**Hand-over after the visit to the roadway repair contractor**

They repair roadways in gassy coal mines. Floors heave, walls bulge, and men with hand picks and hand-held drills put it right under a bad roof. They want a tracked roadway repair robot with a milling boom and a bolting mast, run by one operator who stands back under sound roof. They expect to take 20 a year across their sites.

**Getting there**
- Travelling size: at most 5.2 m long, 1.0 m wide and 3.1 m high, for the transport flat and the air doors.
- At most 8 t, the limit of their lifting gear.
- At least 1.2 km/h on its own tracks. Wet floors bear 110 kPa.

**Work**
- Roadways are 4 m wide, with roofs up to 3.6 m.
- From one stance it must mill both walls, and cut the floor to 200 mm below the tracks.
- Roof drilling needs 12 kN of thrust and 280 N·m, with 1.2 m of hole before anyone touches the steel. Their drill steels have 22 mm hexagon shanks.
- Dust must be kept down at the cutter and in the drill hole.

**Supply and safety**
- A trailing cable brings 1,140 V, or 660 V in older districts. The section switch allows a 37 kW motor. Water comes from the roadway main, 24 l/min.
- Everything electrical must suit a group I firedamp mine. Methane must trip the machine. People must be able to stop it from either side and from the operator's place.
- Nothing may drop or swing if the power fails.

**Money and upkeep**
- They will pay about EUR 350,000 a machine.
- Fitters work in the roadway with hand tools and a chain hoist, and they don't want a store full of different spares.

How we build it and who supplies us is open.

---

**What a 4 m roadway leaves me**

The machine must be narrow and foldable, yet push hard at long reach. I plan with 6,000 kg. My running sum of the pieces is nearer 6.8 t, so I use that where weight hurts.

The drums measure about 830 mm over their end picks, and the mast's roof plate is 300 mm wide. Side by side they need 1,130 mm, which breaks the 1.0 m limit. So the boom goes on one end of the body and the mast on the other. A body fixed to the tracks would have to skid round for each wall, so I put the whole power pack on a slewing drive. The price is tail swing: the roof plate's corner sweeps a radius of 2.42 m. In a 4 m roadway the body slews about 50° each way, and a full turn needs 4.9 m. The tail can crush someone against the wall, so a detector for tags on the miners' cap lamps must open the stop loop.

For slewing I compare an open gear ring with a braked gearbox against an enclosed worm drive. The worm wastes about two thirds of its power, but it is sealed against grit and holds its load without a brake. A 315 cm³ motor at 140 bar gives 700 N·m. Through 80 % motor efficiency, 90:1 and 35 % worm efficiency, that is about 18 kN·m, or 5 kN sideways at full reach. The same unit rolls the boom, so one spare covers both.

**Tracks**

The shoes are 200 mm wide, and sprocket and idler stand 1,770 mm apart. At 6.8 t that gives 66.7 kN / 0.708 m² = 94 kPa. Turning on the spot is the hard case: 0.6 × 66.7 × 1.77 / 4 = 17.7 kN·m, over track centres 0.6 m apart, is 29.5 kN a track. On the 212 mm sprocket radius that is 6.3 kN·m, or about 6.6 with rolling drag. The bought final drives give 6.0 rated and 6.8 peak. Two 45 cm³ motors through 53:1 take 87 l/min at 1.45 km/h. The pump gives 63 cm³ × 1,480 rpm = 93 l/min, which at 210 bar is 33 kW of oil power. That fits the 37 kW motor if the pump loses under 12 % to friction, which its maker must confirm.

**The milling end**

Boom, arm and tool fold like an excavator's. Behind them, the roll drive turns the drums' axis upright to dress a wall, and a 350 mm hoist raises the whole group. Stretched out, the drum axis reaches 3.58 m from the slew axis.

All three boom cylinders have a 90 mm bore: 134 kN at 210 bar. The boom has 25 kN·m. With estimated masses of 400 kg for the cutter and 150 kg each for arm and boom, its own weight takes about 14. That leaves about 4 kN of upward push at full reach, so hard cutting belongs closer in. The arm has 16 kN·m and the tool joint 9. The drums' 11.5 kN cutting force, at the far side of the pick circle on a 0.76 m lever, asks 8.7 of the tool joint. The cutter's weight on top draws on its 13.5 peak. The knee pin takes the tool cylinder mid-span: 5.1 kN·m on 50 mm is 415 MPa, hence 42CrMo4, which yields at 650 MPa when tempered at this thickness.

The cutter motor gives 1,080 N·m at 200 rpm. A single 18/40 gear pair would put it 145 mm from the drum axis, inside the 200 mm pick circle. An idler of 30 teeth moves it to 295 mm, where its 55 mm radius body clears the picks by 40 mm. The drums get 2.3 kN·m at up to 90 rpm. The idler's two roller bearings carry 23 kN each at 120 rpm: (81/23)^(10/3) million turns is about 9,000 h. The gears are case-hardened 16MnCr5.

**The bolting end**

A rigid mast for a 3.6 m roof won't pass a 3.1 m door, so the height comes from stages. The lift gives 500 + 460 mm. A single cylinder for 960 mm would be about 1,185 mm long closed, longer than the 1,125 mm columns. The roof plate adds 750 mm and tops out at 4.1 m.

The four 60 mm columns are 42CrMo4, hardened, ground and chromed. I estimate 8.2 kN·m in the worst one: 390 MPa, against the same yield. Fatigue of knee pin and columns is still to be worked out. They run in self-lubricating bushes.

A pushing cylinder with 800 mm of stroke would be about a metre long closed, and hang well below the feed frame. Instead a 400 mm cylinder carries chain sheaves that double its travel. Its 41 kN peak becomes 20.6 kN at the drill, shared by two chains that break at 48.9 kN each: a factor of 4.7. The feed frame follows the roof plate up and adds 600 mm, so the drill travels 1.4 m. The 160 cm³ spindle motor gives 320 N·m.

Two smaller worm drives aim the mast. The swing drive has 13 kN·m; with everything raised, an estimated 850 kg at 1.2 m off its axis needs 10. The rotator has 5; an estimated 400 kg at 0.8 m needs 3.1. Tilt has 4 kN·m: the mast's weight needs under 2, but 15 kN on the drill line, 265 mm from the pivot, takes all of it. With the weight on top, the 12 kN asked for need at most 3.2 + 2 = 5.2 of its 5.7 peak. The props are relieved at 53 bar, because 25 kN on the roof plate's far edge already bends their 50 mm rods with 430 MPa.

**Cable, water and oil across the slew**

A supply socket on the body would drag the cable with every slew. I put socket and water coupling on the chassis, under the deck's rear end. A central rotary union with a flameproof slip ring passes power, water and oil. The boom gets a second union in its roll drive. The mast's hoses hang in an arch and a loop beside the lift.

The panels' slots are too small for an air-blast cooler. Mine water takes the 15 kW instead and warms by 9 K at 24 l/min. It then goes to two cutter sprays or through the hollow drill steel.

Three equal valve banks of eight sections have three equal driver boards. Stop buttons, methane relay and radio stop lie in one series loop that cuts the contactor and the valve banks' solenoids.

**Making twenty a year**

Castings would spread the cost of large patterns over few pieces. To hold the price I weld S355 plate instead, laser- or plasma-cut, which needs no such tooling. Welding pulls plates out of true, so drive seats are milled and pin bores line-bored afterwards. Most covers are 4 mm S235. Cylinders, slewing drives, final drives, motor, pump and valves are bought.

The chassis is built first, with tracks, blade and floor jacks. Then come the union and slew drive, the upper frame, and the power pack lowered in from above. Boom, bench-built cutter, lift and bench-built mast follow, then hoses, and panels last. Panels and hatch unscrew for service. Most boom pins have grease nipples in their ends; the blade's bushes are self-lubricating, because they lie behind the tracks where no grease gun reaches.

**Against the brief**

- Travelling size: met, 4.7 m long over the hoses, 0.90 m over the blade, 2.77 m high.
- Mass: met, 6.0 t planned and about 6.8 t summed; to be weighed with outriggers and longer jacks, for which 1.2 t is left.
- Speed: met, 1.45 km/h, or 1.35 with the 57:1 final drives that the outriggers call for. A turn on the spot uses nearly all the peak torque of the present ones.
- Ground pressure: 94 kPa is the mean, or 104 if outriggers and longer jacks bring the machine to 7.5 t; the peak under the heavier end has to be worked out. 110 kPa allows the centre of mass only 1,770/6 × (110/94 − 1) = 50 mm off the tracks' middle, or 17 mm at 7.5 t; beyond that the shoes must be wider.
- Both walls: reach met, 2.7 m sideways at 50° of slew. Upright drums dress only a band from 0.65 to 1.83 m high; above and below it they must cut leaning or level. Cutting is to be tested: with the drums upright, their full 11.5 kN along a wall 2 m off is 23 kN·m about the slew axis. The worm's maker must confirm that it holds that. Its motor can't slew against it, and the tracks alone skid at 17.7, so cuts must be shallower and the jacks set.
- Floor: met. With the boom lowered 65° from its travelling pose, to about level, and arm and tool hanging plumb, the picks reach about 400 mm below the tracks.
- 3.6 m roof: met by the mast. The roof jacks reach only 2.88 m, so higher roofs need timber packing. Nobody may go under a bad roof to pack them, so the jacks must get a second stage of 0.8 m, for the missing 3.6 − 2.88 = 0.72 m and the bite of their spikes, checked for buckling.
- Thrust: met with the body in line, 15 kN. Missed when it is slewed over 15° without roof jacks set, or with the mast over 15° to one side: the controller then holds props and feed to 7 kN together. The longer jacks mend the first case; I ask the buyer whether what the props leave the drill of those 7 kN will do for the second.
- Torque: met, 320 N·m.
- 1.2 m of hole: met with the mast tilted by up to 8°, under roofs from 2.8 m; the full 1.4 m of travel needs 3.0 m, because the feed frame must stay under the roof plate. Missed at steeper tilts: the drill must then stay 400 mm up to clear the cradle, which leaves 1.0 m. I ask the buyer whether that is enough there. The chuck takes the 22 mm hexagon.
- Dust: sprays and flushing are fitted, but the water valve feeds only one of them at a time, so the controller must keep drums and drill from running together; to be tested.
- Supply: met, 660/1,140 V, 37 kW, 24 l/min.
- Firedamp: flameproof cases, and an intrinsically safe coupler for the aerial. Work lamps, return filter and level gauges are aluminium and must become steel, because group I allows cases at most 15 % of light metals; approval to be tested.
- Stops: met, one button each side and one by radio. Methane trip: met, by its relay in the same loop. Radio range to be tested.
- Power failure: worms, load-holding valves and track brakes hold; to be tested.
- Hand-tool upkeep: to be tested. The shared slewing drive and equal boards keep spares down.
- Price: not costed, so EUR 350,000 isn't shown until suppliers' prices and welding hours are summed. Welded plate, catalogue drives and the repeated slewing unit serve it.

Stability is thin. With boom and mast interlocked against reaching sideways together, I estimate the centre of mass at up to 331 mm off the middle. The rollers end at 340, and that is on level floor. Outriggers must fold out past the tracks, and back within 1.0 m for travel, and the controller must block sideways reach until they bear; their spread and pads have to be worked out with the cutting forces. With the longer jacks they may well add more than the 0.2 t that the final drives can still turn on the spot, so those must go to 57:1: 6.8 × 57/53 = 7.3 kN·m turns 7.5 t, at 1.45 × 53/57 = 1.35 km/h. That has no reserve on an assumed friction of 0.6, so the final mass must set the ratio; 1.2 km/h allows up to 64:1. The model that follows still lacks outriggers, longer roof jacks, 57:1 final drives, tag detector, slew stop, steel lamps, filter and gauges, and the interlock of drums and drill, and can't be released without them. Boom, arm and tool joints have no encoders, so the operator steers them by eye and must keep the cutter off the trailing cable. As the cable leaves at the rear, the controller must stop the slew at 50° each way, so that the picks can't be swung across it.

design.py (build123d, millimetres) builds the pieces and their assembly, and ends with product, the parts list, where each made piece names the folder of its shop programs. Its other words: bodies: what moves as one, the first standing still; joins: how the copies of a body hold; joints: a tree, each at 0 in the pose drawn; loops: pins that close a linkage; couples: gears, screws, belts and cables; cables: drawn only; order: each copy with the way it comes from, and how far; show: about six seconds of the product at work; digs: goes into the ground; yearly: how many are made in a year; spec: the ratings, loads, sizes and flows of such a product; drives: what moves each axis; tools: tool points with their payload; tolerances: datums, sizes and fits that matter, by piece. Part 1 of 7:

FILE: design.py
"""Tracked roadway repair robot: a crawler with a slewing power pack, a rolling milling boom and a roof-bolting mast."""

import math
from collections import defaultdict, namedtuple
from contextlib import contextmanager
from functools import cache

from build123d import *


def polar(r, degrees, centre=(0, 0)):
    return centre[0] + r * math.cos(math.radians(degrees)), centre[1] + r * math.sin(math.radians(degrees))


def ring(r, count, start=0, centre=(0, 0)):
    return [polar(r, start + 360 * k / count, centre) for k in range(count)]


def grid(us, vs):
    return [(u, v) for u in us for v in vs]


def heading(a, b):
    return math.degrees(math.atan2(b[1] - a[1], b[0] - a[0]))


def carried(origin, degrees, point):
    """Where a point of a link lies, when the link stands at origin and is turned by degrees."""
    return polar(math.hypot(*point), degrees + heading((0, 0), point), origin)


def tangent(a, ra, b, rb):
    """The ends of the line that touches two circles on the left of the way from a to b."""
    normal = heading(a, b) + math.degrees(math.acos((ra - rb) / math.dist(a, b)))
    return polar(ra, normal, a), polar(rb, normal, b)


def meet(a, ra, b, rb):
    """Where two circles cross, on the left of the way from a to b."""
    d = math.dist(a, b)
    return polar(ra, heading(a, b) + math.degrees(math.acos((ra * ra + d * d - rb * rb) / (2 * ra * d))), a)


def moved(points, by):
    return [(u + by[0], v + by[1]) for u, v in points]


def beside(line, along, left=0):
    """The point so far along a line and so far to its left."""
    return carried(line[0], heading(*line), (along, left))


# ================================================================ sizes

S355, S235, WEAR, CRMO, CASE_STEEL, BRONZE = "structural steel S355", "mild steel S235", "wear steel 450 HB", "alloy steel 42CrMo4", "case-hardening steel 16MnCr5", "phosphor bronze"
YELLOW, DARK, BLACK, BLUE, WHITE, SLATE, GREY = (f"{c} paint" for c in ("#f7d83c", "#555555", "#303030", "#3f74e8", "#eeeeee", "#77778c", "#b9b2aa"))

PITCH = {3: 0.5, 4: 0.7, 5: 0.8, 6: 1, 8: 1.25, 10: 1.5, 12: 1.75, 16: 2, 20: 2.5, 24: 3}  # ISO metric coarse
CLEAR = {3: 3.4, 4: 4.5, 6: 6.6, 8: 9, 10: 11, 12: 13.5, 16: 17.5, 20: 22, 24: 25}
HEX_HEAD = {8: (13, 5.3), 10: (16, 6.4), 12: (18, 7.5), 16: (24, 10), 20: (30, 12.5), 24: (36, 15)}  # ISO 4017: across flats, height
NUT_HIGH = {16: 14.8, 20: 18}  # ISO 4032
SUNK_HEAD = 2.24  # ISO 10642: the head's diameter over the thread's
KEY_SIZE = {3: 2.5, 4: 3, 6: 5, 8: 6, 10: 8, 12: 10, 16: 14}  # ISO 4762
CLIP = {25: (23.9, 1.2, 4.4), 40: (37.5, 1.75, 6), 45: (42.5, 1.75, 6.7), 50: (47, 2, 6.9)}  # DIN 471: groove, thickness, lug
PIN_PLAY, PRESS, WELD_PLAY, END_PLAY, SHIM = 0.1, 0.09, 0.4, 0.5, 0.5  # bushes are honed to size after pressing; shims are chosen at fitting
BUSH_WALL, BUSH_FLANGE = 5, 3
PIN_HEAD, PIN_TAIL, RAM_VALVE = 6, 7.5, (60, 48, 22)
PIN_LOCK, PIN_BOSS, FORK_BOSS, KNEE_D, KNEE_BOSS = 9, 84, 76, 50, 80  # a pin's shank to the screw that keeps it from turning
SMALL_LUG, SMALL_LUG_T, SMALL_LUG_OUT = 55, 12, 33
GREASE_DEEP, FINE = 58, {8: 1, 16: 1.5}  # a pin's end to its cross hole; the pitches of nipples and plugs

# Cylinders: bore, rod, tube, pin (or base and rod pin), eye radius and width, pin to the barrel's start and end, closed length, stroke.
Ram = namedtuple("Ram", "bore rod tube pin eye width neck end closed stroke")
SENSED = ", and a flameproof stroke transducer on RS-485"
# Worm slewing drives: radius, height, bore, race, the two bolt circles (radius, count), bolt, worm offsets, the worm housing's radius and ends, the motor's radius and end.
Slewing = namedtuple("Slewing", "r high bore race base out bolt worms worm_r worm_ends motor_r motor_end ratio")
SEAT = 2  # each drive sits this deep in both of its plates, on a seat and round a pilot that are milled after welding
BIG_DRIVE = Slewing(320, 174, 140, 239, (208, 16), (257, 16), 16, (350,), 52, (-290, 220), 43, -400, 90)
SLEW_SEAT_D = 510  # the disc in the deck on which the slewing drive sits
BIG_TORQUE = 18000, 22000  # N m: 315 cm3 at 140 and 175 bar, through a worm of 35 % efficiency

# Chassis
HALF = 400  # half the width of deck and body
DECK_X, DECK_Z, DECK_T = (-1300, 1350), 555, 25
DECK_UNDER = DECK_Z - DECK_T
DECK_WINDOWS = [((-920, -765), (-100, 100)), ((865, 1115), (-125, 125))]
DECK_SLOTS = [(x, y) for x in (-845, 935) for y in (-285, 285)]
DECK_TAPS = grid((-420, 420, 640, 1080, 1260), (-350, 350)) + grid((620, 740), (-90, 90))
BEAM_OUT, BEAM_T, BEAM_LOW = 190, 20, 100
BEAM_IN = BEAM_OUT - BEAM_T
END_T, END_LOW = 20, 355
CROSS_X = (-710, 600)
GUSSET_Y, LIFT_EYE_X = 385, (-1075, 1135)
LUG_HIGH, LUG_T, LUG_OUT = 60, 20, 51
UNION_BOLTS, UNION_D, UNION_HEAD, UNION_TOP = ring(120, 4), 150, 110, 780
UNION_ENDS, UNION_FLANGE, UNION_SPINDLE, UNION_COLLAR, UNION_BORE = (-190, 165), (274, 16), 108, (120, -180, -165), 40  # heights count from the deck
SLIP_RING_D, SLIP_RING_Z, SLIP_RING_WALL, SLIP_RING_STEM, SLIP_RINGS = 200, (-395, -245), 10, 60, (5, 90, 10, 25)  # the rings: count, diameter, width, pitch
SLIP_RING_GLAND, SLIP_RING_EARTH, SUPPLY_BEND, SUPPLY_OUT = (95, -218), 32, 90, 804  # the supply cable leaves the union's head at SUPPLY_OUT
UNION_PILOT, VALVE_PILOT = (202, 12), (11, 8)  # the union's spigot in the slew seat, and the hole for the water valve's in the rear wall: diameter, depth
UNION_WATER, MANIFOLD_WATER = 385, 822  # the heights of the water way's ports
INLET_AT, INLET_TILT, INLET_W, INLET_T, SHACKLE_HOLE = (1060, 440), 30, 120, 12, (30, -27)  # the inlet plate under the deck's rear end
SUPPLY_WAY, SOCKET_SCREWS, SOCKET_BACK, WATER_WAY, COUPLING_BACK = (-45, 0), grid((-38, 38), (-38, 38)), 40, (75, 0), 30  # in the inlet plate
MANIFOLD_T, MANIFOLD_SCREWS, MANIFOLD_END, MANIFOLD_FEET = 40, grid((-40, 40), (-40, 40)), 650, grid([625], (-85, 165))
MANIFOLD_Y, MANIFOLD_Z, MANIFOLD_PITCH = [-50 + 36 * k for k in range(6)], 807, 36  # six pairs of ports
SLEW_HOSE_WAY, JACK_HOSE_WAY, CROSS_WINDOW = (455, -135), (130, 440), ((-130, 130), (230, 350))

# Tracks
TRACK_Y, SHOE_W, TRACK_PITCH, LINKS, PIN_Z, BARREL_R = 300, 200, 101.6, 47, 28, 19
SPROCKET_TEETH, SPROCKET_T = 13, 36
SPROCKET_R, IDLER_R = TRACK_PITCH / 2 / math.sin(math.pi / SPROCKET_TEETH), 185
SPROCKET, IDLER = (-860, PIN_Z + SPROCKET_R), (910, PIN_Z + IDLER_R)
DRIVE_BOLTS, SPROCKET_BOLTS = ring(107, 8, 22.5), ring(145, 12)
FRAME_X, FRAME_Z, FRAME_OUT, FRAME_T = (-580, 985), (100, 340), 385, 12
FRAME_IN = FRAME_OUT - FRAME_T
FRAME_SPAN = (BEAM_OUT - TRACK_Y, FRAME_IN - TRACK_Y)  # between beam and outer plate, from the track's middle
ROLLER_X, ROLLER_R, ROLLER_SEAT = (-480, -130, 220, 570), 60, 125
ROLLER_Z, ROLLER_BOLTS = PIN_Z + BARREL_R + ROLLER_R, grid((-38, 38), (-54, 54))
BULKHEAD_X, YOKE_X, YOKE_HALF, SPIGOT_D = 55, 695, 46, 40
SKID_X, SKID_Y = (-335, 360), 68
SIDE_COVER, IDLER_COVER = ((25, 570), (112, 328)), (855, 220)
SIDE_COVER_SCREWS, IDLER_COVER_SCREWS = grid((42, 297.5, 553), (127, 313)), [(-52, 0), (52, 0)]

# Blade
BLADE_PIVOT, BLADE_HALF, BLADE_BACK, BLADE_Z, BLADE_TIP = (-1070, 230), 450, -1410, (13, 428), -1635
BLADE_CURVE, BLADE_R, BLADE_ARC = (-1775, 305), 315, (-59, 19.9)
BLADE_ARM_OUT, BLADE_EDGE_T, BLADE_LAND, BLADE_T, BLADE_FACE_T = 160, 12, 4, 12, 10
BLADE_EDGE = [(0, 0), (BLADE_BACK - BLADE_TIP, 0), (BLADE_BACK - BLADE_TIP, BLADE_EDGE_T), (BLADE_EDGE_T - BLADE_LAND, BLADE_EDGE_T), (0, BLADE_LAND)]
BLADE_RAM = Ram(90, 50, 110, 40, 38, 60, 48, 445, 520, 110)  # the ends of its stroke stop the blade
BLADE_RAM_BASE, BLADE_RAM_TIP = (CROSS_X[0] - LUG_HIGH, 450), (BLADE_BACK + LUG_HIGH, 340)

# Floor jacks
JACK_X, JACK_Y, JACK_Z, JACK_STROKE = 1430, 325, (340, 712), 300
JACK_BOLTS = grid((-60, 60), [402 + 28 * k for k in range(5)])
PAD_R, PAD_HIGH, PAD_TOP, SPIKES = 97, 58, 305, ring(80, 4, 20)
BALL_D, BALL_NECK, BALL_DEEP, PAD_CAP, PAD_SCREW_RING, PAD_TILT = 45, 32, 19, (120, 42, 10), ring(45, 4, 45), 12  # the cap: outside, bore, thickness

# Upper body
BODY_X, BASE_Z, ROOF_Z = (-600, 1360), DECK_Z + BIG_DRIVE.high - 2 * SEAT, 1945
BASE_T, REAR_T = 40, 40
FLOOR_Z, REAR_IN = BASE_Z + BASE_T, BODY_X[1] - REAR_T
POST, POST_WALL = 140, 8
POST_X, POST_Y = BODY_X[0] + POST / 2, HALF - POST / 2
SKIN_T, SEAM, FRAME_PLATE, PANEL_INSET, STRIP_INSET, BRACE = 4, 1, 12, 18, 55, 40  # BRACE: half a brace's width
SKIN_IN = HALF - SKIN_T
INSIDE = SKIN_IN - FRAME_PLATE
BAYS = (BODY_X[0] + POST, 306, 634, 1258)  # the upright seams
PLINTH_Z, MID_Z, CORNER_Z, TANK_SKIN_Z, EAVE_Z = 928, 1285, 1545, 1730, 1875  # the level seams
NOTCH = (-410, 1604)
VENT, VENT_FRONT, VENT_REAR, VENT_HIGH, VENT_LOW = (118, 22), (-343, -163, 17, 197), (768, 946, 1124), (1430, 1578, 1726), (888, 1036, 1184)
STOP_NEAR, STOP_FAR, STOP_HOLE, STOP_DEEP, STOP_T = (1178, 1786), (-344, 1410), 118, 45, 4
STOP_SCREWS, STOP_GLAND = [(-40, 0), (40, 0)], 88
DISPLAY, MONITOR = ((816, 1059), (1541, 1778)), (447, 1632)
MONITOR_SCREWS = moved(grid((-80, 80), (-60, 60)), MONITOR)
HATCH, HATCH_SCREWS = ((665, 1186), (-50, 370)), grid((683, 925.5, 1168), (-32, 352))
HATCH_WAY, HATCH_FRAME_T = [(low + 35, high - 35) for low, high in HATCH], 8
AERIAL_X, AERIAL_SCREWS = 467, [(-32, 0), (32, 0)]
LAMP_X, HOOD, LAMP_SCREWS, GLAND_LOW = (-380, 1270), (150, 170, 235), [(-28, 0), (28, 0)], 22
ROLL_Z, SWING_Z = 1065, 1235
SWING_DRIVE = Slewing(245, 114, 75, 171.5, (142, 16), (195, 12, 15), 16, (272, -272), 52, (-195, 205), 42, -365, 85)
MAST_HOSE_WAY, SWING_MOTOR_Z = (120, 1610), 1495  # in the rear wall
FRONT_HALF, FRONT_WINDOW, POST_HOSE_Z = 300, ((-190, 190), (960, 1750)), (808, 868)
HOSE_TONGUE, BACK_CLAMP, DRAIN_WAY = ((30, 210), 1685), (1500, 1750, 0), (668, -234)
HOSE_WINDOW, CABLE_WINDOW, CABLE_WAY, LINER_T = (122, 90), (80, 640), (1255, 0), 3
WATER_VALVE, WATER_SCREWS, EARTH_AT, EARTH_SCREWS = (345, 1100), [(0, -34), (0, 34)], (1285, 150), [(0, -45), (0, 45)]
Panel = namedtuple("Panel", "xs zs side vents insets", defaults=[(PANEL_INSET, PANEL_INSET)])
PANELS = {
    "Near top strip": Panel((NOTCH[0], BAYS[1]), (TANK_SKIN_Z, EAVE_Z), -1, [], (STRIP_INSET, STRIP_INSET)),
    "Near short strip": Panel(BAYS[1:3], (TANK_SKIN_Z, EAVE_Z), -1, [], (PANEL_INSET, STRIP_INSET)),
    "Near upper panel": Panel(BAYS[2:], (MID_Z, EAVE_Z), -1, grid(VENT_REAR, VENT_HIGH)[:-1]),
    "Rear vent panel": Panel(BAYS[2:], (PLINTH_Z, MID_Z), 0, grid(VENT_REAR, VENT_LOW[1:])),
    "Cooler panel": Panel(BAYS[:2], (MID_Z, EAVE_Z), 1, grid(VENT_FRONT, VENT_HIGH)[1:]),
    "Motor panel": Panel(BAYS[:2], (FLOOR_Z, MID_Z), 1, grid(VENT_FRONT, VENT_LOW)),
    "Monitor panel": Panel(BAYS[1:3], (MID_Z, EAVE_Z), 1, []),
    "Coupling panel": Panel(BAYS[1:3], (FLOOR_Z, MID_Z), 1, grid([470], VENT_LOW[1:])),
    "Display panel": Panel(BAYS[2:], (MID_Z, EAVE_Z), 1, []),
}
ROOFS = {"Front roof": BAYS[:2], "Middle roof": BAYS[1:3], "Rear roof": (BAYS[2], BODY_X[1])}
CORNER_SCREWS = grid([BODY_X[1] - STRIP_INSET], (CORNER_Z + 25, EAVE_Z - PANEL_INSET))

# Hoist: the plate that carries the boom slides on a square rail on each post
HOIST_RAIL, HOIST_RAIL_X, HOIST_PAD, HOIST_STRIP_T, HOIST_GIB_T = 40, -535, (20, 30, 160), 5, 25
HOIST_RAIL_IN, HOIST_BACK, HOIST_T = HALF - POST - HOIST_RAIL, HOIST_RAIL_X - HOIST_RAIL / 2 - SHIM / 2 - HOIST_PAD[0], 30
HOIST_HALF, HOIST_Z, HOIST_CHEEK = (250, 225), (775, 1445, 1580), (HOIST_PAD[0] + HOIST_RAIL, 32)  # the plate narrows to pass the header's screws
HEADER_Z, HEADER_T, HEADER_SCREWS, HOIST_RAIL_Y = (1805, 1985), 15, (1835, 1875, 1915), HOIST_RAIL_IN + HOIST_RAIL / 2
SIDE_PAD, SIDE_PAD_SCREWS, SIDE_PAD_WEAR = (35, 10), (-28, 28), 1.5  # bronze between cheek and rail
HOIST_CHEEK_Y, HOIST_PAD_Y = HOIST_RAIL_IN - END_PLAY - SIDE_PAD[1] - HOIST_CHEEK[1] / 2, HOIST_HALF[0] - HOIST_PAD[1] / 2
SHOE_Z = (HOIST_Z[0] + HOIST_PAD[2] / 2, HOIST_Z[1] - HOIST_PAD[2] / 2)
SHOE_BOLTS, PAD_SCREWS, ROLL_HOSE_WAY = (-55, 0, 55), (35, 65), (-130, 1520)
HOIST_RAM, HOIST_RAM_Y = Ram(63, 35, 75, 25, 25, 40, 35, 510, 555, 355), 110
HOIST_PINS = [(HOIST_BACK + SMALL_LUG, FLOOR_Z + SMALL_LUG + up) for up in (0, HOIST_RAM.closed + 2)]

# Oil tank
TANK_X, TANK_Y, TANK_Z, TANK_T = (-400, 590), (-368, -100), (FLOOR_Z + 20, 1710), 5
TANK_MID = sum(TANK_Y) / 2
MANHOLES, MANHOLE_D, MANHOLE_BOLTS = [(-210, 975), (360, 975)], 330, ring(150, 12)
GAUGES, GAUGE_SLOT, GAUGE_BOLTS = [(75, 1012), (75, 1540)], (66, 284), [(0, -75), (0, 75)]
FILTER_AT, FILTER_BOLTS = (190, -240), ring(86, 4, 45)
TANK_FEET = grid((TANK_X[0] - 22, TANK_X[1] + 22), (TANK_MID - 90, TANK_MID + 90))
SUCTION, SUCTION_L, STUB_L, TANK_PLUG = (TANK_MID, 875), 70, 20, (TANK_MID, 812)
PROBE_AT, PROBE_PAD, PROBE_SCREWS, DRAINS = (450, TANK_MID), 12, [(0, -32), (0, 32)], grid((-365, 380, 420), [TANK_Y[1] - 35])

# Power pack and controls
MOTOR_AT, MOTOR_H, MOTOR_PAD = (285, 150), 225, 60  # IEC frame 225S, form B35
MOTOR_Z = FLOOR_Z + MOTOR_PAD + MOTOR_H
MOTOR_FEET, BELL_BOLTS, BELL_L, PUMP_BOLTS = grid((-435, -149), (-178, 178)), ring(200, 8, 22.5), 250, [(-90.5, 0), (90.5, 0)]
PUMP_INLET, MOTOR_SPIGOT = 240, (350, 5)  # IEC 60072 flange FF400
BANKS = {"boom": (-160, TANK_MID, TANK_Z[1] + 12), "chassis": (1070, -200, FLOOR_Z), "mast": (1020, 200, FLOOR_Z)}
BANK_BOLTS, SECTION_X = grid((-215, 215), (-35, 35)), [-168 + 48 * k for k in range(8)]
COOLER_AT, COOLER_SCREWS = (10, 1580), grid((-40, 40), (-275, 275))
SHELF_X, SHELF_Z, SHELF_T = (680, 1310), 1290, 10
SHELF_TOP, SHELF_SCREWS = SHELF_Z + SHELF_T, grid((700, 1280), (22 - INSIDE, INSIDE - 22))
STARTER_AT, STARTER_BOLTS = (938, 210), grid((-242, 242), (-100, 100))
STARTER_EARTH, CONTROL_EARTH, EARTH_LUG_L, EARTH_T = (242, -15), (240, 55), 36, 2  # each case's M8 earth stud, in its foot
CONTROL_AT, CONTROL, CONTROL_BOLTS = (950, -190), (440, 300, 150), grid((-240, 240), (-100, 100))
LID_SCREWS = grid((-208, 0, 208), (-138, 138))
BOARD_PLUGS = {"supply": (-38, 66), "stop": (-17, 66), "lamp": (4, 66), "bus": (30, 66), "valves": (-12, -66), "sensors": (51, 20)}
BOARD, BOARD_X, BOARD_Y, BOARD_Z, BOARD_SCREWS = (120, 150), (-130, 0, 130), -40, 22, grid((-54, 54), (-69, 69))
RADIO_AT, RADIO_SCREWS = (-90, 85), [(-72, 0), (72, 0)]
RELAY_AT, STRIP_AT, RELAY_SCREWS, STRIP_HOLES = (28, 85), (130, 85), [(0, -34), (0, 34)], [(-56, 0), (56, 0)]
TERMINALS = {name: -42 + 12 * k for k, name in enumerate(("supply", "boards", "bus", "relay", "near stop", "far stop", "methane", "radio"))}
GLAND_Y, GLAND_Z, GLAND_L, GLAND_CABLES = (-111, -74, -37, 0, 37, 74, 111), 92, 8, {-1: (14, 7, 8, 7, 7, 5, 7), 1: (7, 14, 14, 7, 8, 7, 12)}

# Roof jacks
ROOF_TUBE, ROOF_TUBE_Z, ROOF_STROKE, ROOF_CAP_T, NECK_H = 120, (920, ROOF_Z + 2), 800, 20, 22

# Boom bracket
ROLL_SEAT = HOIST_BACK - HOIST_T
ROLL_FACE, DISC_T, PIN_FLANGE = ROLL_SEAT - BIG_DRIVE.high + 2 * SEAT, 25, 10
BRACKET_X, BRACKET_Z, BRACKET_OUT, BRACKET_T = (-1148, ROLL_FACE - DISC_T), (865, 1285), 150, 25
BRACKET_IN = BRACKET_OUT - BRACKET_T
ROLL_UNION_D, ROLL_UNION_L, ROLL_UNION_BOLTS = 150, 200, ring(102, 4)
RIB_Z, BRACKET_BOSS, BRACKET_FACE, PIN_SCREWS = (ROLL_Z - 57, ROLL_Z + 57), 104, BRACKET_OUT + 15, ring(41, 6, 30)
FOOT, LIFT_BASE, FOOT_BOSS, LIFT_BOSS = (-890, 1228), (-1087, 929), 66, 84

# Boom: u runs from the foot to the tip, v towards its belly
BOOM_L, BOOM_ANGLE, BOOM_OUT, BOOM_T, BOOM_R = 1280, 111.5, 105, 15, 55
BOOM_IN, BOX_T = BOOM_OUT - BOOM_T, 10
BOOM_KNEE, BOOM_BELLY = (585, -312), (500, -92)
BACK_LINES = tangent(BOOM_KNEE, 0, (0, 0), BOOM_R), tangent((BOOM_L, 0), BOOM_R, BOOM_KNEE, 0)
BELLY_LINES = tangent((0, 0), BOOM_R, BOOM_BELLY, 0), tangent(BOOM_BELLY, 0, (BOOM_L, 0), BOOM_R)
BOOM_BEND, LIFT_TIP, CROWD_BASE = 140, beside(BELLY_LINES[1], 597, LUG_HIGH), (600, -372)
BULKHEADS, DOUBLER, BOOM_CLAMPS = (70, 1140), (440, 620), [(380, -125, -17), (900, -100, 15)]
CLAMP_MID = 42
TIP = polar(BOOM_L, BOOM_ANGLE, FOOT)

# Arm: u runs from the boom's tip to the tool pin, v towards its belly
ARM_L, ARM_ANGLE, ARM_OUT, ARM_T = 945, 227.5, 80, 12
ARM_IN, LINK_OUT = ARM_OUT - ARM_T, BOOM_IN - END_PLAY
CROWD_TIP, ROCKER_PIVOT = (-245, -175), (775, -13)
ARM_DISCS = [(CROWD_TIP, 48), ((0, 0), 60), ((ARM_L, 0), 48)]
ARM_HEEL, ARM_BELLY, ARM_BACK = (tangent(*ARM_DISCS[k], *ARM_DISCS[(k + 1) % 3]) for k in range(3))
TOOL_LUG_HIGH, ARM_DOUBLER, ARM_CLAMPS = 85, (-75, 80), [(250, -40, 0), (560, -25, 0)]
TOOL_BASE = beside(ARM_BACK, math.dist(*ARM_BACK) - 130, TOOL_LUG_HIGH)
NOSE = polar(ARM_L, ARM_ANGLE, TIP)

# Tool linkage: u runs from the tool pin towards the drums
TOOL_ANGLE, CRANK, ROCKER_L, LINK_L, EAR_T = -26, 182, 300, 295, 20
EAR_OUT = BOOM_IN + EAR_T
ROCKER_AT, CRANK_AT = carried(TIP, ARM_ANGLE, ROCKER_PIVOT), carried(NOSE, TOOL_ANGLE, (0, -CRANK))
KNEE = meet(CRANK_AT, LINK_L, ROCKER_AT, ROCKER_L)
LIFT_RAM = Ram(90, 50, 110, (45, 40), 40, 60, 45, 712, 760, 553)
CROWD_RAM, TOOL_RAM = Ram(90, 50, 110, 40, 38, 60, 48, 535, 586, 400), Ram(90, 50, 110, (40, KNEE_D), 38, 60, 48, 615, 672, 424)

# Cutter
FLANGE_U, FLANGE_V, FLANGE_HALF, FLANGE_T = 70, (-270, 70), 220, 19.5  # 20 mm plate, ground flat after welding
NECK_V = sum(FLANGE_V) / 2
FLANGE_BOLTS = grid((-185, 185), (-120, 0, 120))
NECK_D, NECK_WALL, NECK_L = 260, 20, 56
CASE_U, CASE_OUT, CASE_T, CASE_R, CASE_HALF = FLANGE_U + 2 * FLANGE_T + NECK_L + 15, 80, 20, 145, 100
WEAR_PAD, WEAR_LAND = (190, 100, 15), 7  # both ends have a 45 degree bevel, steeper than the long ramps
DRUM_AT = (560, -50)
CASE_LINES = tangent((CASE_U, NECK_V + CASE_HALF), 0, DRUM_AT, CASE_R), tangent(DRUM_AT, CASE_R, (CASE_U, NECK_V - CASE_HALF), 0)
MODULE, PINION_Z, IDLER_Z, WHEEL_Z, FACE, BACKLASH, TRAIN_ANGLE = 5, 18, 30, 40, 70, 0.3, 190
IDLER_BEARING, IDLER_SEAT, IDLER_WASHER = (40, 80, 23), 79.97, 4  # cylindrical roller bearing NJ2208, in an N7 seat
IDLER_HUB, IDLER_HUB_D, IDLER_BORE = CASE_OUT - CASE_T - END_PLAY - IDLER_WASHER, 100, 72
SPRAY_BAR, SPRAY_TAP, SPRAY_AT = (50, 30, 110), 12, 110  # under the gear case
IDLER_AT = polar(MODULE * (WHEEL_Z + IDLER_Z) / 2, TRAIN_ANGLE, DRUM_AT)
PINION_AT = polar(MODULE * (IDLER_Z + PINION_Z) / 2, TRAIN_ANGLE, IDLER_AT)
CASE_PLUG, O_RING, O_RING_GROOVE = (372, -22), (35, 2.5), (36, 3.3)
SEAL_LEAD = (1, 3)  # width and depth of the lead-in for the idler pin's O-rings, ISO 3601-2
HUB_SEAT, HUB_BOLTS, MOTOR_SEAT, MOTOR_BOLTS, MOTOR_PORTS = 220, ring(127, 10), 110, ring(68, 12, 15), 46
CUP_Y, BEARING, SEAL_Y = 110, (70, 125, 26.25), 133  # taper roller bearing 30214
SHAFT_Y, DRUM_KEY, WHEEL_KEY = (83, 152, 254), (18, 11, 7, 90), (22, 14, 9, 66)  # DIN 6885 keys: width, height, depth in the shaft, length
SHAFT_SEATS, CUP_SEAT, NEEDLE_SEAT = (79.97, 70.03, 64.95), 124.94, 46.97  # wheel g6, cones n6, drums f7; cups P7; needle bearing N6
PINION_BORE, WHEEL_BORE, DRUM_KEY_TOP = (40, 12, 23.3), (80, WHEEL_KEY[0], 45.4), 36.9  # bore, and its keyway's width and reach from the axis
DRUM_Y, NOSE_R, DRUM_PROFILE = 110, 39, [(125, 0), (125, 135), (104, 196), (72, 232), (40, 246)]
NOSE_L = DRUM_Y + DRUM_PROFILE[-1][1] - SHAFT_Y[2] - 2
PICK_ROWS, PICK_LEAD, ATTACK = [(38, 5), (64, 5), (90, 5), (116, 5), (152, 5), (179, 5), (214, 5), (239, 3)], 36, 45  # rows: height, picks

# Lift
BACK_X, BACK_T, BACK_HALF, BACK_Z = BODY_X[1] + SWING_DRIVE.high - 2 * SEAT, 50, 250, (880, 1130, 1922)
GUIDE, GUIDE_WALL, CARRIAGE_WALL, GUIDE_CAP, COLUMN_D, COLUMN_Y = 100, 8, 12, 15, 60, 170
BAR_CHROME, BAR_LEAD = 20, (1, 3)  # columns and feed rods: microns of chrome, with which they run H7/e8 in their bushes, and their lead-in
COLUMN_BOLT, ROD_BOLT = 24, 16  # in the ends of the columns, which are the lift frame's corners, and of the feed rods
COLUMN_X = (BACK_X + BACK_T + GUIDE / 2, 1684)
GUIDES = {"Short guide box": (1805, 1910), "Long guide box": (1440, 1690), "Carriage box": (1240, 1470)}
LIFT_Z, LIFT_T, LIFT_X, LIFT_HALF = (837, 1962), 30, (1531, 1730), 222
CARRIAGE_X, CARRIAGE_T, CARRIAGE_BOLTS = COLUMN_X[1] + GUIDE / 2, 30, grid([22], (1280, 1355, 1430))
FRAME_RAM, CARRIAGE_RAM = Ram(63, 35, 75, 25, 25, 40, 35, 890, 945, 505), Ram(63, 35, 75, 25, 25, 40, 35, 650, 695, 470)
FRAME_RAM_PINS = [(BACK_X + BACK_T + SMALL_LUG, z) for z in (960, LIFT_Z[1] - SMALL_LUG)]
CARRIAGE_RAM_PINS = [(CARRIAGE_X - SMALL_LUG, z) for z in (LIFT_Z[0] + SMALL_LUG, 1590)]

# Rotator and cradle
ROTATOR_Z, ROTATOR = 1345, Slewing(180, 114, 42, 105, (78, 12), (122, 12), 12, (172,), 40, (-215, 130), 43, -345, 61)
CRADLE_X, CRADLE_Z, CRADLE_OUT, CRADLE_T = CARRIAGE_X + CARRIAGE_T + ROTATOR.high - 2 * SEAT, (1110, 1440), 235, 25
CRADLE_IN, PIVOT, CAP_HALF, CAP_HIGH, CAP_SCREWS = CRADLE_OUT - CRADLE_T, (2290, 1455), 68, 50, (-47, 47)
TILT_RAM, TILT_BASE, TILT_TIP, TILT_Y = Ram(50, 28, 60, (25, 40), 24, 40, 35, 395, 452, 184), (1945, 1472), (PIVOT[0], 1805), CRADLE_OUT - CRADLE_T / 2
TILT_SEAT, CRADLE_CLAMP = TILT_BASE[1] - SMALL_LUG, (1925, 1250, 0)

# Mast: x counts from the rails' middle
RAIL, RAIL_Y, RAIL_Z = (60, 40), 125, (1160, 2260)
RAIL_OUT, GIB_X, GIB_Z, GIB = RAIL_Y + RAIL[1] / 2, -RAIL[0] / 2 - SHIM, 1990, (50, 70)
GIB_SCREWS, STRIP_SCREWS, GIB_TAPS = (2030, 2125, 2220), (1200, 1350, 1600, 1940), (2008, 2052, 2103, 2147, 2198, 2242)
GUARD_SCREWS, GUARD_Z, GUARD_T, GUARD_CLAMPS = (GIB_TAPS[1], GIB_TAPS[4]), (2003, 2248), 6, [(-250, 2015, 90), (-105, 2015, 90)]
SLIDE_LINER, LINER_PEGS = (4.5, 30), (1310, 2150)  # wall and legs
RAIL_TAPS = (1240, 1310, 1560, 1660, 2055, 2100, 2150, 2195)
STUB_SCREWS = grid((-19, 0, 19), (-58, 58))
MAST_BACK, MAST_FOOT_Z, PROP_X, PROP_Y, PROP_Z = 10, 1190, 72, 95, (1215, 2000, 2235)
PROP_SCREWS, PROP_EAR, PROP_BOLTS, PROP_STROKE = (2025, 2115, 2210), 11, grid((-28, 28), (-28, 28)), 750
PROP_BORE, PROP_ROD, PROP_TUBE, PROP_PIPE = 55, 50, 63, (14, -35)  # 25 kN on the plate's far edge bend the two rods with 430 MPa
FOOT_PIN_Z, FRAME_STROKE = 1105, 600
SLIDE, SLIDE_Z, HEAD_T = (50, 200, 6), (1190, 2263), 40  # straightened to 0.5 after welding; its running lands are left bare
ROD_AT, ROD_D = (-165, 100), 35
FEED_X, SHEAVE_Y, SHEAVE_R, CHAIN_W, FEED_STROKE = -100, 48, 47.5, 17.4, 800
CHAIN_PITCH, CHAIN_PLATE, CHAIN_PIN = 19.05, 18, 8  # leaf chain ISO 4347 LH1222: pitch, depth of its plates, and the hole for its anchor pin
CHAIN_LINKS, CHAIN_R = (35, 37), SHEAVE_R + CHAIN_PLATE / 2  # each chain is two lengths from anchor to anchor, round the lower and the upper sheave
SHEAVE_Z = (1260, 1260 + round(sum(CHAIN_LINKS) / 2 * CHAIN_PITCH - math.pi * CHAIN_R, 1))
FEED_TOP, TAKE_UP, YOKE_NUT = 1862, (36, 1720), (54, 14)  # the threaded nose: diameter, start; its nuts: diameter, height
FEED_WAYS, FEED_VALVE = ((4.5, 1152), (-4.5, 1128)), (1115, 1165)  # piston side and rod side: where each lies in the rod, and its height in the valve
DRILL_X, DRILL_PLATE, DRILL_Z, DRILL_BOLTS = -265, -215, (1200, 1460), grid((-72, 72), (1255, 1365))
ANCHOR_Z, CHUCK = (1295, 1694), (1405, 118, 22)  # chuck: seat, length, hexagon of the drill steel
CHUCK_MOUTH, JAW_BORE = (17, 8), 28  # the lead-in's radius and depth; the shut jaws leave the steel (25.4 over its corners) free to turn
CHUCK_PROFILE = [(29, 0), (30, 1), (30, 50), (24, 60), (24, CHUCK[1] - 2), (22, CHUCK[1])]
ROOF_PLATE, ROOF_PLATE_Z, ROOF_PLATE_T, ROOF_PLATE_WEAR = ((-350, 130), (-150, 150)), 2355, 30, 1
JAW_Z, JAW_Y, JAW_STROKE, JAW_BOLTS = 2312, (38, 72, 188), 30, [(-42, 0), (42, 0)]


# ================================================================ features

SIDE = Plane.XZ.location  # sketch x and y are the product's x and z; z points to the near side
UP, DOWN, FORE, AFT, NEAR, FAR = (0, 0, 1), (0, 0, -1), (-1, 0, 0), (1, 0, 0), (0, -1, 0), (0, 1, 0)
OVER = Rot(180, 0, 0)
ON_FLOOR = (Align.CENTER, Align.CENTER, Align.MIN)
PIECES = {}


def across(x):
    """Sketch x and y are the product's y and z; z points aft."""
    return Plane.YZ.offset(x).location


def link(origin, degrees):
    return SIDE * Pos(*origin) * Rot(0, 0, degrees)


def pair(frame, outer, t):
    """Two equal plates, near and far, with their outer faces so far from the middle."""
    return [frame * Pos(0, 0, outer - t), frame * Pos(0, 0, -outer)]


def facing(frame, point, distance):
    """Two places, near and far, each with z pointing outward."""
    return [frame * Pos(*point, distance), frame * Pos(*point, -distance) * OVER]


def strip(frame, line):
    """A plate across a link: x runs along the line, and the thickness lies to its right."""
    return frame * Pos(*line[0]) * Rot(0, 0, heading(*line)) * Rot(90, 0, 0)


def rectangle(us, vs, radius=0, mode=Mode.ADD):
    with Locations((sum(us) / 2, sum(vs) / 2)):
        size = abs(us[1] - us[0]), abs(vs[1] - vs[0])
        RectangleRounded(*size, radius, mode=mode) if radius else Rectangle(*size, mode=mode)


def window(us, vs, radius=0):
    rectangle(us, vs, radius, Mode.SUBTRACT)


def circles(points, d, mode=Mode.SUBTRACT):
    with Locations(*points):
        Circle(d / 2, mode=mode)


def outline(*corners):
    """A face through corners (u, v) or (u, v, radius)."""
    face = Face(Wire.make_polygon([c[:2] for c in corners]))
    for corner in corners:
        if len(corner) > 2 and corner[2]:
            face = face.fillet_2d(corner[2], [min(face.vertices(), key=lambda v: math.dist((v.X, v.Y), corner[:2]))])
    return face if face.normal_at().Z > 0 else -face


def hull(*discs):
    """A face round circles (centre, radius), given clockwise."""
    lines = [tangent(*a, *b) for a, b in zip(discs, discs[1:] + discs[:1])]
    edges = [Edge.make_line(*line) for line in lines]
    for before, after, (_, r) in zip(lines[-1:] + lines, lines, discs):
        if r:
            edges.append(Edge.make_tangent_arc(before[1], Vector(before[1]) - Vector(before[0]), after[0]))
    face = Face(Wire(edges))
    return face if face.normal_at().Z > 0 else -face


def band(points, t, r):
    """The section of a bent plate: one face runs through the points, the thickness lies to the right, r is the inside radius."""
    ways = [heading(a, b) for a, b in zip(points, points[1:])]
    left, right = [], []
    for point, before, after in zip(points, ways[:1] + ways, ways + ways[-1:]):
        turn = (after - before + 180) % 360 - 180
        left.append((*point, (r if turn > 0 else r + t) if turn else 0))
        right.append((*polar(t / math.cos(math.radians(turn / 2)), before + turn / 2 - 90, point), (r + t if turn > 0 else r) if turn else 0))
    return outline(*left, *right[::-1])


def turned(*corners, at=Plane.XY, mode=Mode.ADD):
    """Revolves a profile of (radius, height) about the z of at."""
    plane = Plane(at) if isinstance(at, Location) else at
    revolve(plane.location * Plane.XZ.location * outline(*corners), Axis(plane.origin, plane.z_dir), mode=mode)


def block(xs, ys, zs, radius=0, mode=Mode.ADD):
    extrude(Pos(0, 0, min(zs)) * outline(*[(x, y, radius) for x, y in ((xs[0], ys[0]), (xs[1], ys[0]), (xs[1], ys[1]), (xs[0], ys[1]))]), abs(zs[1] - zs[0]), dir=UP, mode=mode)


def rounds(points, d, zs, at=Plane.XY, mode=Mode.ADD):
    """Cylinders along the z of at, between two heights."""
    frame = at if isinstance(at, Location) else at.location
    with Locations(*[frame * Pos(*p, min(zs)) for p in points]):
        Cylinder(d / 2, abs(zs[1] - zs[0]), align=ON_FLOOR, mode=mode)


def holes(points, d, zs, at=Plane.XY):
    rounds(points, d, zs, at, Mode.SUBTRACT)


def blind_taps(points, d, depth, at):
    """Tapped holes into a face whose normal is the z of at; the drill goes three pitches deeper."""
    holes(points, d, (-depth, 0), at)
    holes(points, d - PITCH[d], (-depth - 3 * PITCH[d], 0), at)


def sunk_holes(points, d, t, below, at):
    """Through a plate whose face's normal is the z of at, for countersunk heads that lie so far below it."""
    r = SUNK_HEAD * d / 2 + below
    for point in points:
        turned((0, 0), (r, 0), (CLEAR[d] / 2, CLEAR[d] / 2 - r), (CLEAR[d] / 2, -t), (0, -t), at=at * Pos(*point), mode=Mode.SUBTRACT)


def thread(points, d, zs, at=Plane.XY, male=False):
    """The threads of a bought unit, for its entry."""
    frame = at if isinstance(at, Location) else at.location
    return [{"male": male, "d": d, "pitch": PITCH[d], **{end: xyz(frame * Pos(*p, z)) for end, z in zip(("from", "to"), zs)}} for p in points]


def xyz(place):
    return [round(v, 3) + 0 for v in place.position]


def z_of(place, sense=1):
    return [round(sense * v, 5) + 0 for v in Plane(place).z_dir]


def made(name, material, finish, **more):
    def enter(function):
        PIECES[name] = {"folder": name.lower().replace(" ", "_"), "material": material, "finish": finish, **more}
        return cache(function)
    return enter


def bought(name, unit, finish, kg, material="steel", **more):
    def enter(function):
        PIECES[name] = {"bought": unit, "material": material, "finish": finish, "grams": round(kg * 1000), **more}
        return cache(function)
    return enter


# ================================================================ standard parts and shared forms

@cache
def make_hex_bolt(d, length):
    flats, high = HEX_HEAD[d]
    with BuildPart() as bolt:
        with BuildSketch():
            RegularPolygon(flats / 2, 6, major_radius=False)
        extrude(amount=high)
        rounds([(0, 0)], d, (-length, 0))
    return bolt.part


@cache
def make_cap_screw(d, length):
    with BuildPart() as screw:
        turned((0, -length), (d / 2, -length), (d / 2, 0), (head := {3: 5.5, 4: 7, 6: 10, 8: 13, 10: 16, 12: 18, 16: 24}[d] / 2, 0), (head, d), (0, d))
        with BuildSketch(Plane.XY.offset(d)):
            RegularPolygon(KEY_SIZE[d] / 2, 6, major_radius=False)
        extrude(amount=-0.55 * d, mode=Mode.SUBTRACT)
    return screw.part


@cache
def make_button_screw(d, length):
    with BuildPart() as screw:
        turned((0, -length), (d / 2, -length), (d / 2, 0), (0.875 * d, 0), (0.875 * d, 0.15 * d), (0.4 * d, 0.55 * d), (0, 0.55 * d))
        with BuildSketch(Plane.XY.offset(0.55 * d)):
            RegularPolygon(0.31 * d, 6, major_radius=False)
        extrude(amount=-0.35 * d, mode=Mode.SUBTRACT)
    return screw.part


@cache
def make_sunk_screw(d, length):
    with BuildPart() as screw:
        turned((0, -length), (d / 2, -length), (d / 2, (1 - SUNK_HEAD) * d / 2), (SUNK_HEAD * d / 2, 0), (0, 0))
        with BuildSketch():
            RegularPolygon(0.33 * d, 6, major_radius=False)
        extrude(amount=-0.36 * d, mode=Mode.SUBTRACT)
    return screw.part


PIECES.update({f"Nut M{d}": {"bought": f"ISO4032 M{d}", "finish": "blackened steel"} for d in NUT_HIGH})


def hex_nut(d):
    with BuildPart() as nut:
        with BuildSketch():
            RegularPolygon(HEX_HEAD[d][0] / 2, 6, major_radius=False)
            Circle(d / 2, mode=Mode.SUBTRACT)
        extrude(amount=NUT_HIGH[d])
    return nut.part


@cache
def make_nut_m16():
    return hex_nut(16)


@cache
def make_nut_m20():
    return hex_nut(20)


def circlip(d):
    groove, t, lug = CLIP[d]
    with BuildPart() as clip:
        with BuildSketch():
            circles([(0, 0.12 * lug)], groove + 1.2 * lug, Mode.ADD)
            rectangle((-1.4 * lug, 1.4 * lug), (-groove / 2 - 0.8 * lug, 0))
            circles([(0, 0)], groove)
            window((-lug / 2, lug / 2), (-d, 0))
            circles(grid((-0.95 * lug, 0.95 * lug), [-groove / 2 - 0.3 * lug]), 0.4 * lug)
        extrude(amount=t)
    return clip.part


@bought("Circlip 25", "shaft circlip DIN 471 25 x 1.2, groove 23.9 x 1.3", "blackened spring steel", 0.002, "spring steel", flexible=True)
def make_circlip_25():
    return circlip(25)


@bought("Circlip 40", "shaft circlip DIN 471 40 x 1.75, groove 37.5 x 1.85", "blackened spring steel", 0.006, "spring steel", flexible=True)
def make_circlip_40():
    return circlip(40)


@bought("Circlip 45", "shaft circlip DIN 471 45 x 1.75, groove 42.5 x 1.85", "blackened spring steel", 0.008, "spring steel", flexible=True)
def make_circlip_45():
    return circlip(45)


@bought("Circlip 50", "shaft circlip DIN 471 50 x 2, groove 47 x 2.15", "blackened spring steel", 0.01, "spring steel", flexible=True)
def make_circlip_50():
    return circlip(50)


@bought("Grease nipple", "flush grease nipple DIN 3405 A M8x1", "zinc steel", 0.003, threads=[{"male": True, "d": 8, "pitch": FINE[8], "from": [0, 0, -5.5], "to": [0, 0, 0]}])
def make_grease_nipple():
    with BuildPart() as nipple:
        with BuildSketch():
            RegularPolygon(4.5, 6, major_radius=False)
        extrude(amount=3)
        rounds([(0, 0)], 8, (-5.5, 0))
        turned((0, -5.5), (1, -5.5), (1, 1), (3, 3), (0, 3), mode=Mode.SUBTRACT)
    return nipple.part


@bought("Oil plug", "screw plug DIN908 M16x1.5 with sealing ring, hexagon socket 8", "zinc steel", 0.023, threads=[{"male": True, "d": 16, "pitch": FINE[16], "from": [0, 0, -10.5], "to": [0, 0, 0]}])
def make_oil_plug():
    with BuildPart() as plug:
        turned((0, -10.5), (8, -10.5), (8, 0), (10, 0), (10, 1.5), (10.5, 1.5), (10.5, 4.5), (0, 4.5))
        with BuildSketch(Plane.XY.offset(4.5)):
            RegularPolygon(4, 6, major_radius=False)
        extrude(amount=-7.5, mode=Mode.SUBTRACT)
    return plug.part


def pin_ends(low, high):
    """Both ends of a pin along z, each with z pointing outward."""
    return [Pos(0, 0, low) * OVER, Pos(0, 0, high)]


def greased(solid, low, high):
    """A pin with a way from a nipple in each end to the bush beside it."""
    with BuildPart() as pin:
        add(solid)
        for end in pin_ends(low, high):
            holes([(0, 0)], 8, (-9, 0), end)
            holes([(0, 0)], 8 - FINE[8], (-GREASE_DEEP - 5, 0), end)
            holes([(0, -GREASE_DEEP)], 4.5, (-30, 30), end * SIDE)
    return pin.part


def lock_spot(d, centre=(0, 0)):
    """Where the screw lies that locks a pin's head to its lug."""
    return [(centre[0] - d / 2 - PIN_LOCK, centre[1])]


def headed_pin(d, grip, locked=True, play=PIN_PLAY):
    """The head lies under z = 0; the circlip's groove follows the grip."""
    groove, t, _ = CLIP[d]
    r, start, head = (d - play) / 2, grip + END_PLAY, d / 2 + (PIN_LOCK + 8 if locked else 5)
    with BuildPart() as pin:
        turned((0, -PIN_HEAD), (head - 1, -PIN_HEAD), (head, 1 - PIN_HEAD), (head, 0), (r, 0), (r, start), (groove / 2, start), (groove / 2, start + t + 0.1),
               (r, start + t + 0.1), (r, grip + PIN_TAIL - 1), (r - 1, grip + PIN_TAIL), (0, grip + PIN_TAIL))
        if locked:
            holes(lock_spot(d), CLEAR[8], (-PIN_HEAD, 0))
    return pin.part


def boss(outside, bore, length):
    """Welded into a plate and then bored in line with its fellow; the outer face is z = 0."""
    with BuildPart() as part:
        turned((bore / 2 + 1, 0), (outside / 2 - 1, 0), (outside / 2, -1), (outside / 2, 1 - length), (outside / 2 - 1, -length), (bore / 2 + 1, -length), (bore / 2, 1 - length), (bore / 2, -1))
    return part.part


def flanged_bush(d, length, press=PRESS):
    """The flange stands on z = 0, the body is pressed in under it."""
    r = d / 2 + BUSH_WALL + press / 2
    with BuildPart() as bush:
        turned((d / 2 + 0.5, BUSH_FLANGE), (r + 6, BUSH_FLANGE), (r + 6, 0), (r, 0), (r, 1.5 - length), (r - 0.5, -length), (d / 2 + 0.5, -length), (d / 2, 0.5 - length), (d / 2, BUSH_FLANGE - 0.5))
    return bush.part


def plain_plate(length, width, t):
    with BuildPart() as plate:
        with BuildSketch():
            rectangle((0, length), (-width / 2, width / 2))
        extrude(amount=t)
    return plate.part

def ram_eye(ram, x, toward):
    """With its own bush and grease nipple."""
    bore = ram.pin[toward < 0] if isinstance(ram.pin, tuple) else ram.pin
    r = max(ram.eye, 0.8 * bore)
    rounds([(x, 0)], 2 * r, (-ram.width / 2, ram.width / 2))
    block((x, x + toward * (ram.neck + 2)), (-0.55 * ram.rod, 0.55 * ram.rod), (-ram.width / 2 + 2, ram.width / 2 - 2))
    rounds([(x, 0)], 8, (0, r + 8), SIDE)
    holes([(x, 0)], bore, (-ram.width, ram.width))


def ram_valve(ram):
    """The load-holding valve and its pipe to the rod side"""
    (length, width, high), skin, inside = RAM_VALVE, -ram.tube / 2, ram.neck + 15
    block((inside, inside + length), (-width / 2, width / 2), (skin - high, -ram.bore / 2 - 1))
    block((ram.end - 50, ram.end - 30), (-width / 2, 0), (skin - 14, -ram.bore / 2 - 1))
    rounds([(6 - width / 2, skin - 7)], 10, (inside + 5, ram.end - 40), Plane.YZ)


def ram_barrel(ram, valve=True):
    """The base pin lies along z at the origin, and the rod points to +x."""
    inside = ram.neck + 15
    with BuildPart() as barrel:
        turned((0, ram.neck), (ram.tube / 2 - 6, ram.neck), (ram.tube / 2 - 4, ram.neck + 2), (ram.tube / 2 - 4, ram.neck + 10), (ram.tube / 2, ram.neck + 12), (ram.tube / 2, ram.end - 2), (ram.tube / 2 - 2, ram.end), (ram.rod / 2 + 0.05, ram.end),
               (ram.rod / 2 + 0.05, inside + ram.stroke + 30), (ram.bore / 2, inside + ram.stroke + 30), (ram.bore / 2, inside), (0, inside), at=Plane.YZ)
        ram_eye(ram, 0, 1)
        if valve:
            ram_valve(ram)
    return barrel.part


def ram_rod(ram):
    """As it lies in the closed cylinder."""
    inside = ram.neck + 15
    with BuildPart() as rod:
        turned((0, inside), (ram.bore / 2 - 0.05, inside), (ram.bore / 2 - 0.05, inside + 30), (ram.rod / 2, inside + 30), (ram.rod / 2, ram.closed - ram.neck), (0, ram.closed - ram.neck), at=Plane.YZ)
        ram_eye(ram, ram.closed, -1)
    return rod.part


def ram_name(ram, more=""):
    return f"hydraulic cylinder {ram.bore}/{ram.rod} x {ram.stroke}, 210 bar, cushioned, with load-holding valve, bushed eyes and their grease nipples{more}"


def worm_frame(drive, offset):
    """On a worm's axis, with z pointing away from its motor."""
    return Pos(offset, 0, drive.high / 2) * Rot(-90, 0, 0)


def slewing_flange(drive):
    return drive.high // 3 // 5 * 5 - 2


def slewing_housing(drive):
    """The base with the inner race and the worm housings; it stands on z = 0."""
    wheel, mid, flange = abs(drive.worms[0]) - 0.75 * drive.worm_r, drive.high * 0.6, slewing_flange(drive)
    wall = min(wheel + 1, drive.r - 6)
    with BuildPart() as housing:
        turned((drive.bore + 0.5, 0), (drive.race, 0), (drive.race, SEAT + 1), (drive.r, SEAT + 1), (drive.r, drive.high - 10), (drive.r - 4, drive.high - 6), (drive.out[0] + 1.6 * drive.bolt + 1, drive.high - 6), (drive.out[0] + 1.6 * drive.bolt + 1, drive.high - 16),
               (wall, drive.high - 16), (wall, 18), (drive.race, 18), (drive.race, mid - 12), (drive.race + 12, mid), (drive.race, mid + 12), (drive.race, drive.high - 12),
               (drive.race - 12, drive.high - 12), (drive.race - 12, flange), (drive.bore, flange), (drive.bore, 0.5))
        for offset in drive.worms:
            rounds([(0, 0)], 2 * drive.worm_r, drive.worm_ends, worm_frame(drive, offset))
        turned((drive.race + 14, 18), (wall, 18), (wall, drive.high - 16), (drive.race + 14, drive.high - 16), mode=Mode.SUBTRACT)
        for offset in drive.worms:
            a, b, r = *drive.worm_ends, drive.worm_r
            turned((0, a), (0.4 * r, a), (0.4 * r, a + 40), (0.8 * r, a + 40), (0.8 * r, b - 50), (0.4 * r, b - 50), (0.4 * r, b - 15), (0, b - 15), at=worm_frame(drive, offset), mode=Mode.SUBTRACT)
        holes(ring(*drive.base), CLEAR[drive.bolt], (0, flange))
        holes([(0, 0)], 16, (drive.worm_ends[1] - 15, drive.worm_ends[1]), worm_frame(drive, drive.worms[-1]))  # for the encoder
    return housing.part


def slewing_ring(drive):
    """The outer race with the worm wheel, without its teeth"""
    wheel, mid, rim, race = min(abs(drive.worms[0]) - 0.75 * drive.worm_r, drive.r - 7), drive.high * 0.6, drive.out[0] + 1.6 * drive.bolt, drive.race + 0.1
    with BuildPart() as part:
        turned((race, 22), (wheel, 22), (wheel, drive.high - 20), (rim, drive.high - 20), (rim, drive.high), (race, drive.high), (race, mid + 12), (race + 12, mid), (race, mid - 12))
        holes(ring(*drive.out), drive.bolt, (drive.high - 2 * drive.bolt, drive.high))
    return part.part


def slewing_worm(drive):
    """With the motor's shaft and rotor; the thread is its envelope"""
    a, b, r = *drive.worm_ends, drive.worm_r
    tip, journal = abs(drive.worms[0]) - min(abs(drive.worms[0]) - 0.75 * r, drive.r - 7) - 0.5, 0.4 * r - 0.05
    with BuildPart() as worm:
        turned((0, drive.motor_end + 20), (0.65 * drive.motor_r, drive.motor_end + 20), (0.65 * drive.motor_r, a - 30), (journal, a - 30), (journal, a + 40.2), (0.55 * r, a + 40.2), (0.55 * r, -r),
               (tip, -r), (tip, r), (0.55 * r, r), (0.55 * r, b - 50.2), (journal, b - 50.2), (journal, b - 16), (0, b - 16))
    return worm.part


def orbital_motor(drive):
    a, end, r = drive.worm_ends[0], drive.motor_end, drive.motor_r
    with BuildPart() as motor:
        turned((0, end), (r - 3, end), (r, end + 3), (r, a), (0.4 * drive.worm_r, a), (0.4 * drive.worm_r, a - 29.8), (0.65 * r + 0.1, a - 29.8), (0.65 * r + 0.1, end + 19.8), (0, end + 19.8))
        if drive.r < 200:
            holes([(0, 0), *ring(0.62 * r, 7)], 12, (end, end + 5))
            for z in (end + 16, end + 40, a - 22):  # the seams of end cover, gear set and flange
                turned((r - 1.5, z), (r + 1, z), (r + 1, z + 2), (r - 1.5, z + 2), mode=Mode.SUBTRACT)
    return motor.part


def slewing_threads(drive):
    return thread(ring(*drive.out), drive.bolt, (drive.high, drive.high - 2 * drive.bolt))


def encoder_seat(drive):
    return worm_frame(drive, drive.worms[-1]) * Pos(0, 0, drive.worm_ends[1])


def encoder_thread(drive):
    return [{**entry, "pitch": FINE[16]} for entry in thread([(0, 0)], 16, (0, -15), encoder_seat(drive))]


def seat_radii(drive, output):
    """The pilot's radius, and how far out the seat is milled: for a drive's base, or for its output ring."""
    return (drive.race, drive.out[0] + 1.6 * drive.bolt + 3) if output else (drive.bore - 0.1, drive.race + 3)


def drive_seat(drive, face, output=False):
    """Sinks a drive's seat into a face whose normal is the z of face."""
    pilot, rim = seat_radii(drive, output)
    turned((pilot, -SEAT), (rim, -SEAT), (rim, 0), (pilot, 0), at=face, mode=Mode.SUBTRACT)


@bought("Worm encoder", "flameproof multi-turn magnetic absolute encoder, Ex d I, 24 V, RS-485, M16x1.5 stem with seal", "stainless steel", 0.3, "stainless steel 304",
        threads=[{"male": True, "d": 16, "pitch": FINE[16], "from": [0, 0, -14], "to": [0, 0, 0]}])
def make_worm_encoder():  # it reads a magnet in the worm's end
    with BuildPart() as encoder:
        with BuildSketch():
            RegularPolygon(20.5, 6, major_radius=False)
        extrude(amount=18)
        rounds([(0, 0)], 16, (-14, 0))
    return encoder.part


BIG_UNIT = "worm gearbox slewing drive, ball race 478, 90:1, with lip seals and orbital hydraulic motor 315 cm3"


@bought("Slewing housing", BIG_UNIT, BLUE, 85, "ductile iron", threads=encoder_thread(BIG_DRIVE))
def make_slewing_housing():
    return slewing_housing(BIG_DRIVE)


@bought("Slewing ring", BIG_UNIT, BLUE, 70, threads=slewing_threads(BIG_DRIVE))
def make_slewing_ring():
    return slewing_ring(BIG_DRIVE)


@bought("Slewing worm", BIG_UNIT, "ground steel", 12)
def make_slewing_worm():
    return slewing_worm(BIG_DRIVE)


@bought("Slewing motor", BIG_UNIT, BLUE, 3, "cast iron")
def make_slewing_motor():
    return orbital_motor(BIG_DRIVE)


def pin_boss(outside, bore, length):
    """Tapped for the screw that locks its pin."""
    with BuildPart() as part:
        add(boss(outside, bore, length))
        blind_taps(lock_spot(bore), 8, 16 if length > 20 else length, Plane.XY)
    return part.part


@made("Pin boss 45", S355, YELLOW)
def make_pin_boss_45():
    return pin_boss(PIN_BOSS, 45, 20)


@made("Bush boss 55", S355, YELLOW)
def make_bush_boss_55():
    return boss(84, 55, 45)


@made("Bush 45", BRONZE, "bronze")
def make_bush_45():
    return flanged_bush(45, 42)


@made("Cylinder lug", S355, YELLOW)
def make_cylinder_lug():
    with BuildPart() as lug:
        extrude(hull(((-70, -LUG_HIGH), 0), ((0, 0), 40), ((70, -LUG_HIGH), 0)), LUG_T)
        holes([(0, 0)], 40, (0, LUG_T))
        holes(lock_spot(40), 8, (0, LUG_T))
    return lug.part


@made("Lug pin", CRMO, "steel")
def make_lug_pin():
    return headed_pin(40, 2 * LUG_OUT)


# ================================================================ chassis

@made("Deck", S355, DARK)
def make_deck():
    with BuildPart() as deck:
        with BuildSketch():
            rectangle(DECK_X, (-HALF, HALF))
            for xs, ys in DECK_WINDOWS:
                window(xs, ys, 20)
            with Locations(*DECK_SLOTS):
                RectangleRounded(110, 80, 20, mode=Mode.SUBTRACT)
            circles([(0, 0)], SLEW_SEAT_D + WELD_PLAY)
            circles([SLEW_HOSE_WAY], 44)
            circles(DECK_TAPS, 12)
        extrude(amount=DECK_T)
    return deck.part


@made("Slew seat", S355, DARK)
def make_slew_seat():
    """Welded through all round, and to both beams; then milled flat."""
    with BuildPart() as seat:
        add(flange_ring(SLEW_SEAT_D, UNION_PILOT[0] + 2, DECK_T, ring(*BIG_DRIVE.base), 16))
        holes(UNION_BOLTS, 12, (0, DECK_T))
        drive_seat(BIG_DRIVE, Pos(0, 0, DECK_T))
    return seat.part


@made("Main beam", S355, DARK)
def make_main_beam():
    front, rear = DECK_X[0] + END_T, DECK_X[1] - END_T
    with BuildPart() as beam:
        with BuildSketch():
            add(outline((front, DECK_UNDER), (front, 300), (-1160, 300), (-1120, BEAM_LOW, 60), (1000, BEAM_LOW, 60), (1080, END_LOW), (rear, END_LOW), (rear, DECK_UNDER)))
            circles([SPROCKET], 172)
            circles([(SPROCKET[0] + u, SPROCKET[1] + v) for u, v in DRIVE_BOLTS], CLEAR[16])
            circles([BLADE_PIVOT], PIN_BOSS + WELD_PLAY)
            circles([BLADE_RAM_BASE], 80)  # the way in for the cylinder's pin
        extrude(amount=BEAM_T)
    return beam.part


@made("Beam boss", S355, DARK, folder="pin_boss_45")
def make_beam_boss():
    return make_pin_boss_45()


@made("Chassis lug", S355, DARK, folder="cylinder_lug")
def make_chassis_lug():
    return make_cylinder_lug()


@made("Cross member", S355, DARK)
def make_cross_member():
    with BuildPart() as member:
        with BuildSketch():
            rectangle((-BEAM_IN, BEAM_IN), (150, DECK_UNDER))
            window(*CROSS_WINDOW, 20)
        extrude(amount=END_T)
    return member.part


@bought("Cross member liner", "edge protection angle 11 x 23 x 3, by the metre", "black rubber", 0.09, "rubber NBR")
def make_cross_member_liner():
    return liner([high - low for low, high in CROSS_WINDOW], END_T)


@made("Inlet plate", S355, DARK)
def make_inlet_plate():
    """It faces aft and down, so that trailing cable and water hose leave under the rear plate."""
    with BuildPart() as plate:
        with BuildSketch():
            Rectangle(2 * BEAM_IN, INLET_W)
            circles([SUPPLY_WAY], 50)
            circles([WATER_WAY], 22)
            circles([SHACKLE_HOLE], 18)  # for the trailing cable's pulling grip
            circles(moved(SOCKET_SCREWS, SUPPLY_WAY) + moved(WATER_SCREWS, WATER_WAY), 8)
        extrude(amount=INLET_T)
    return plate.part
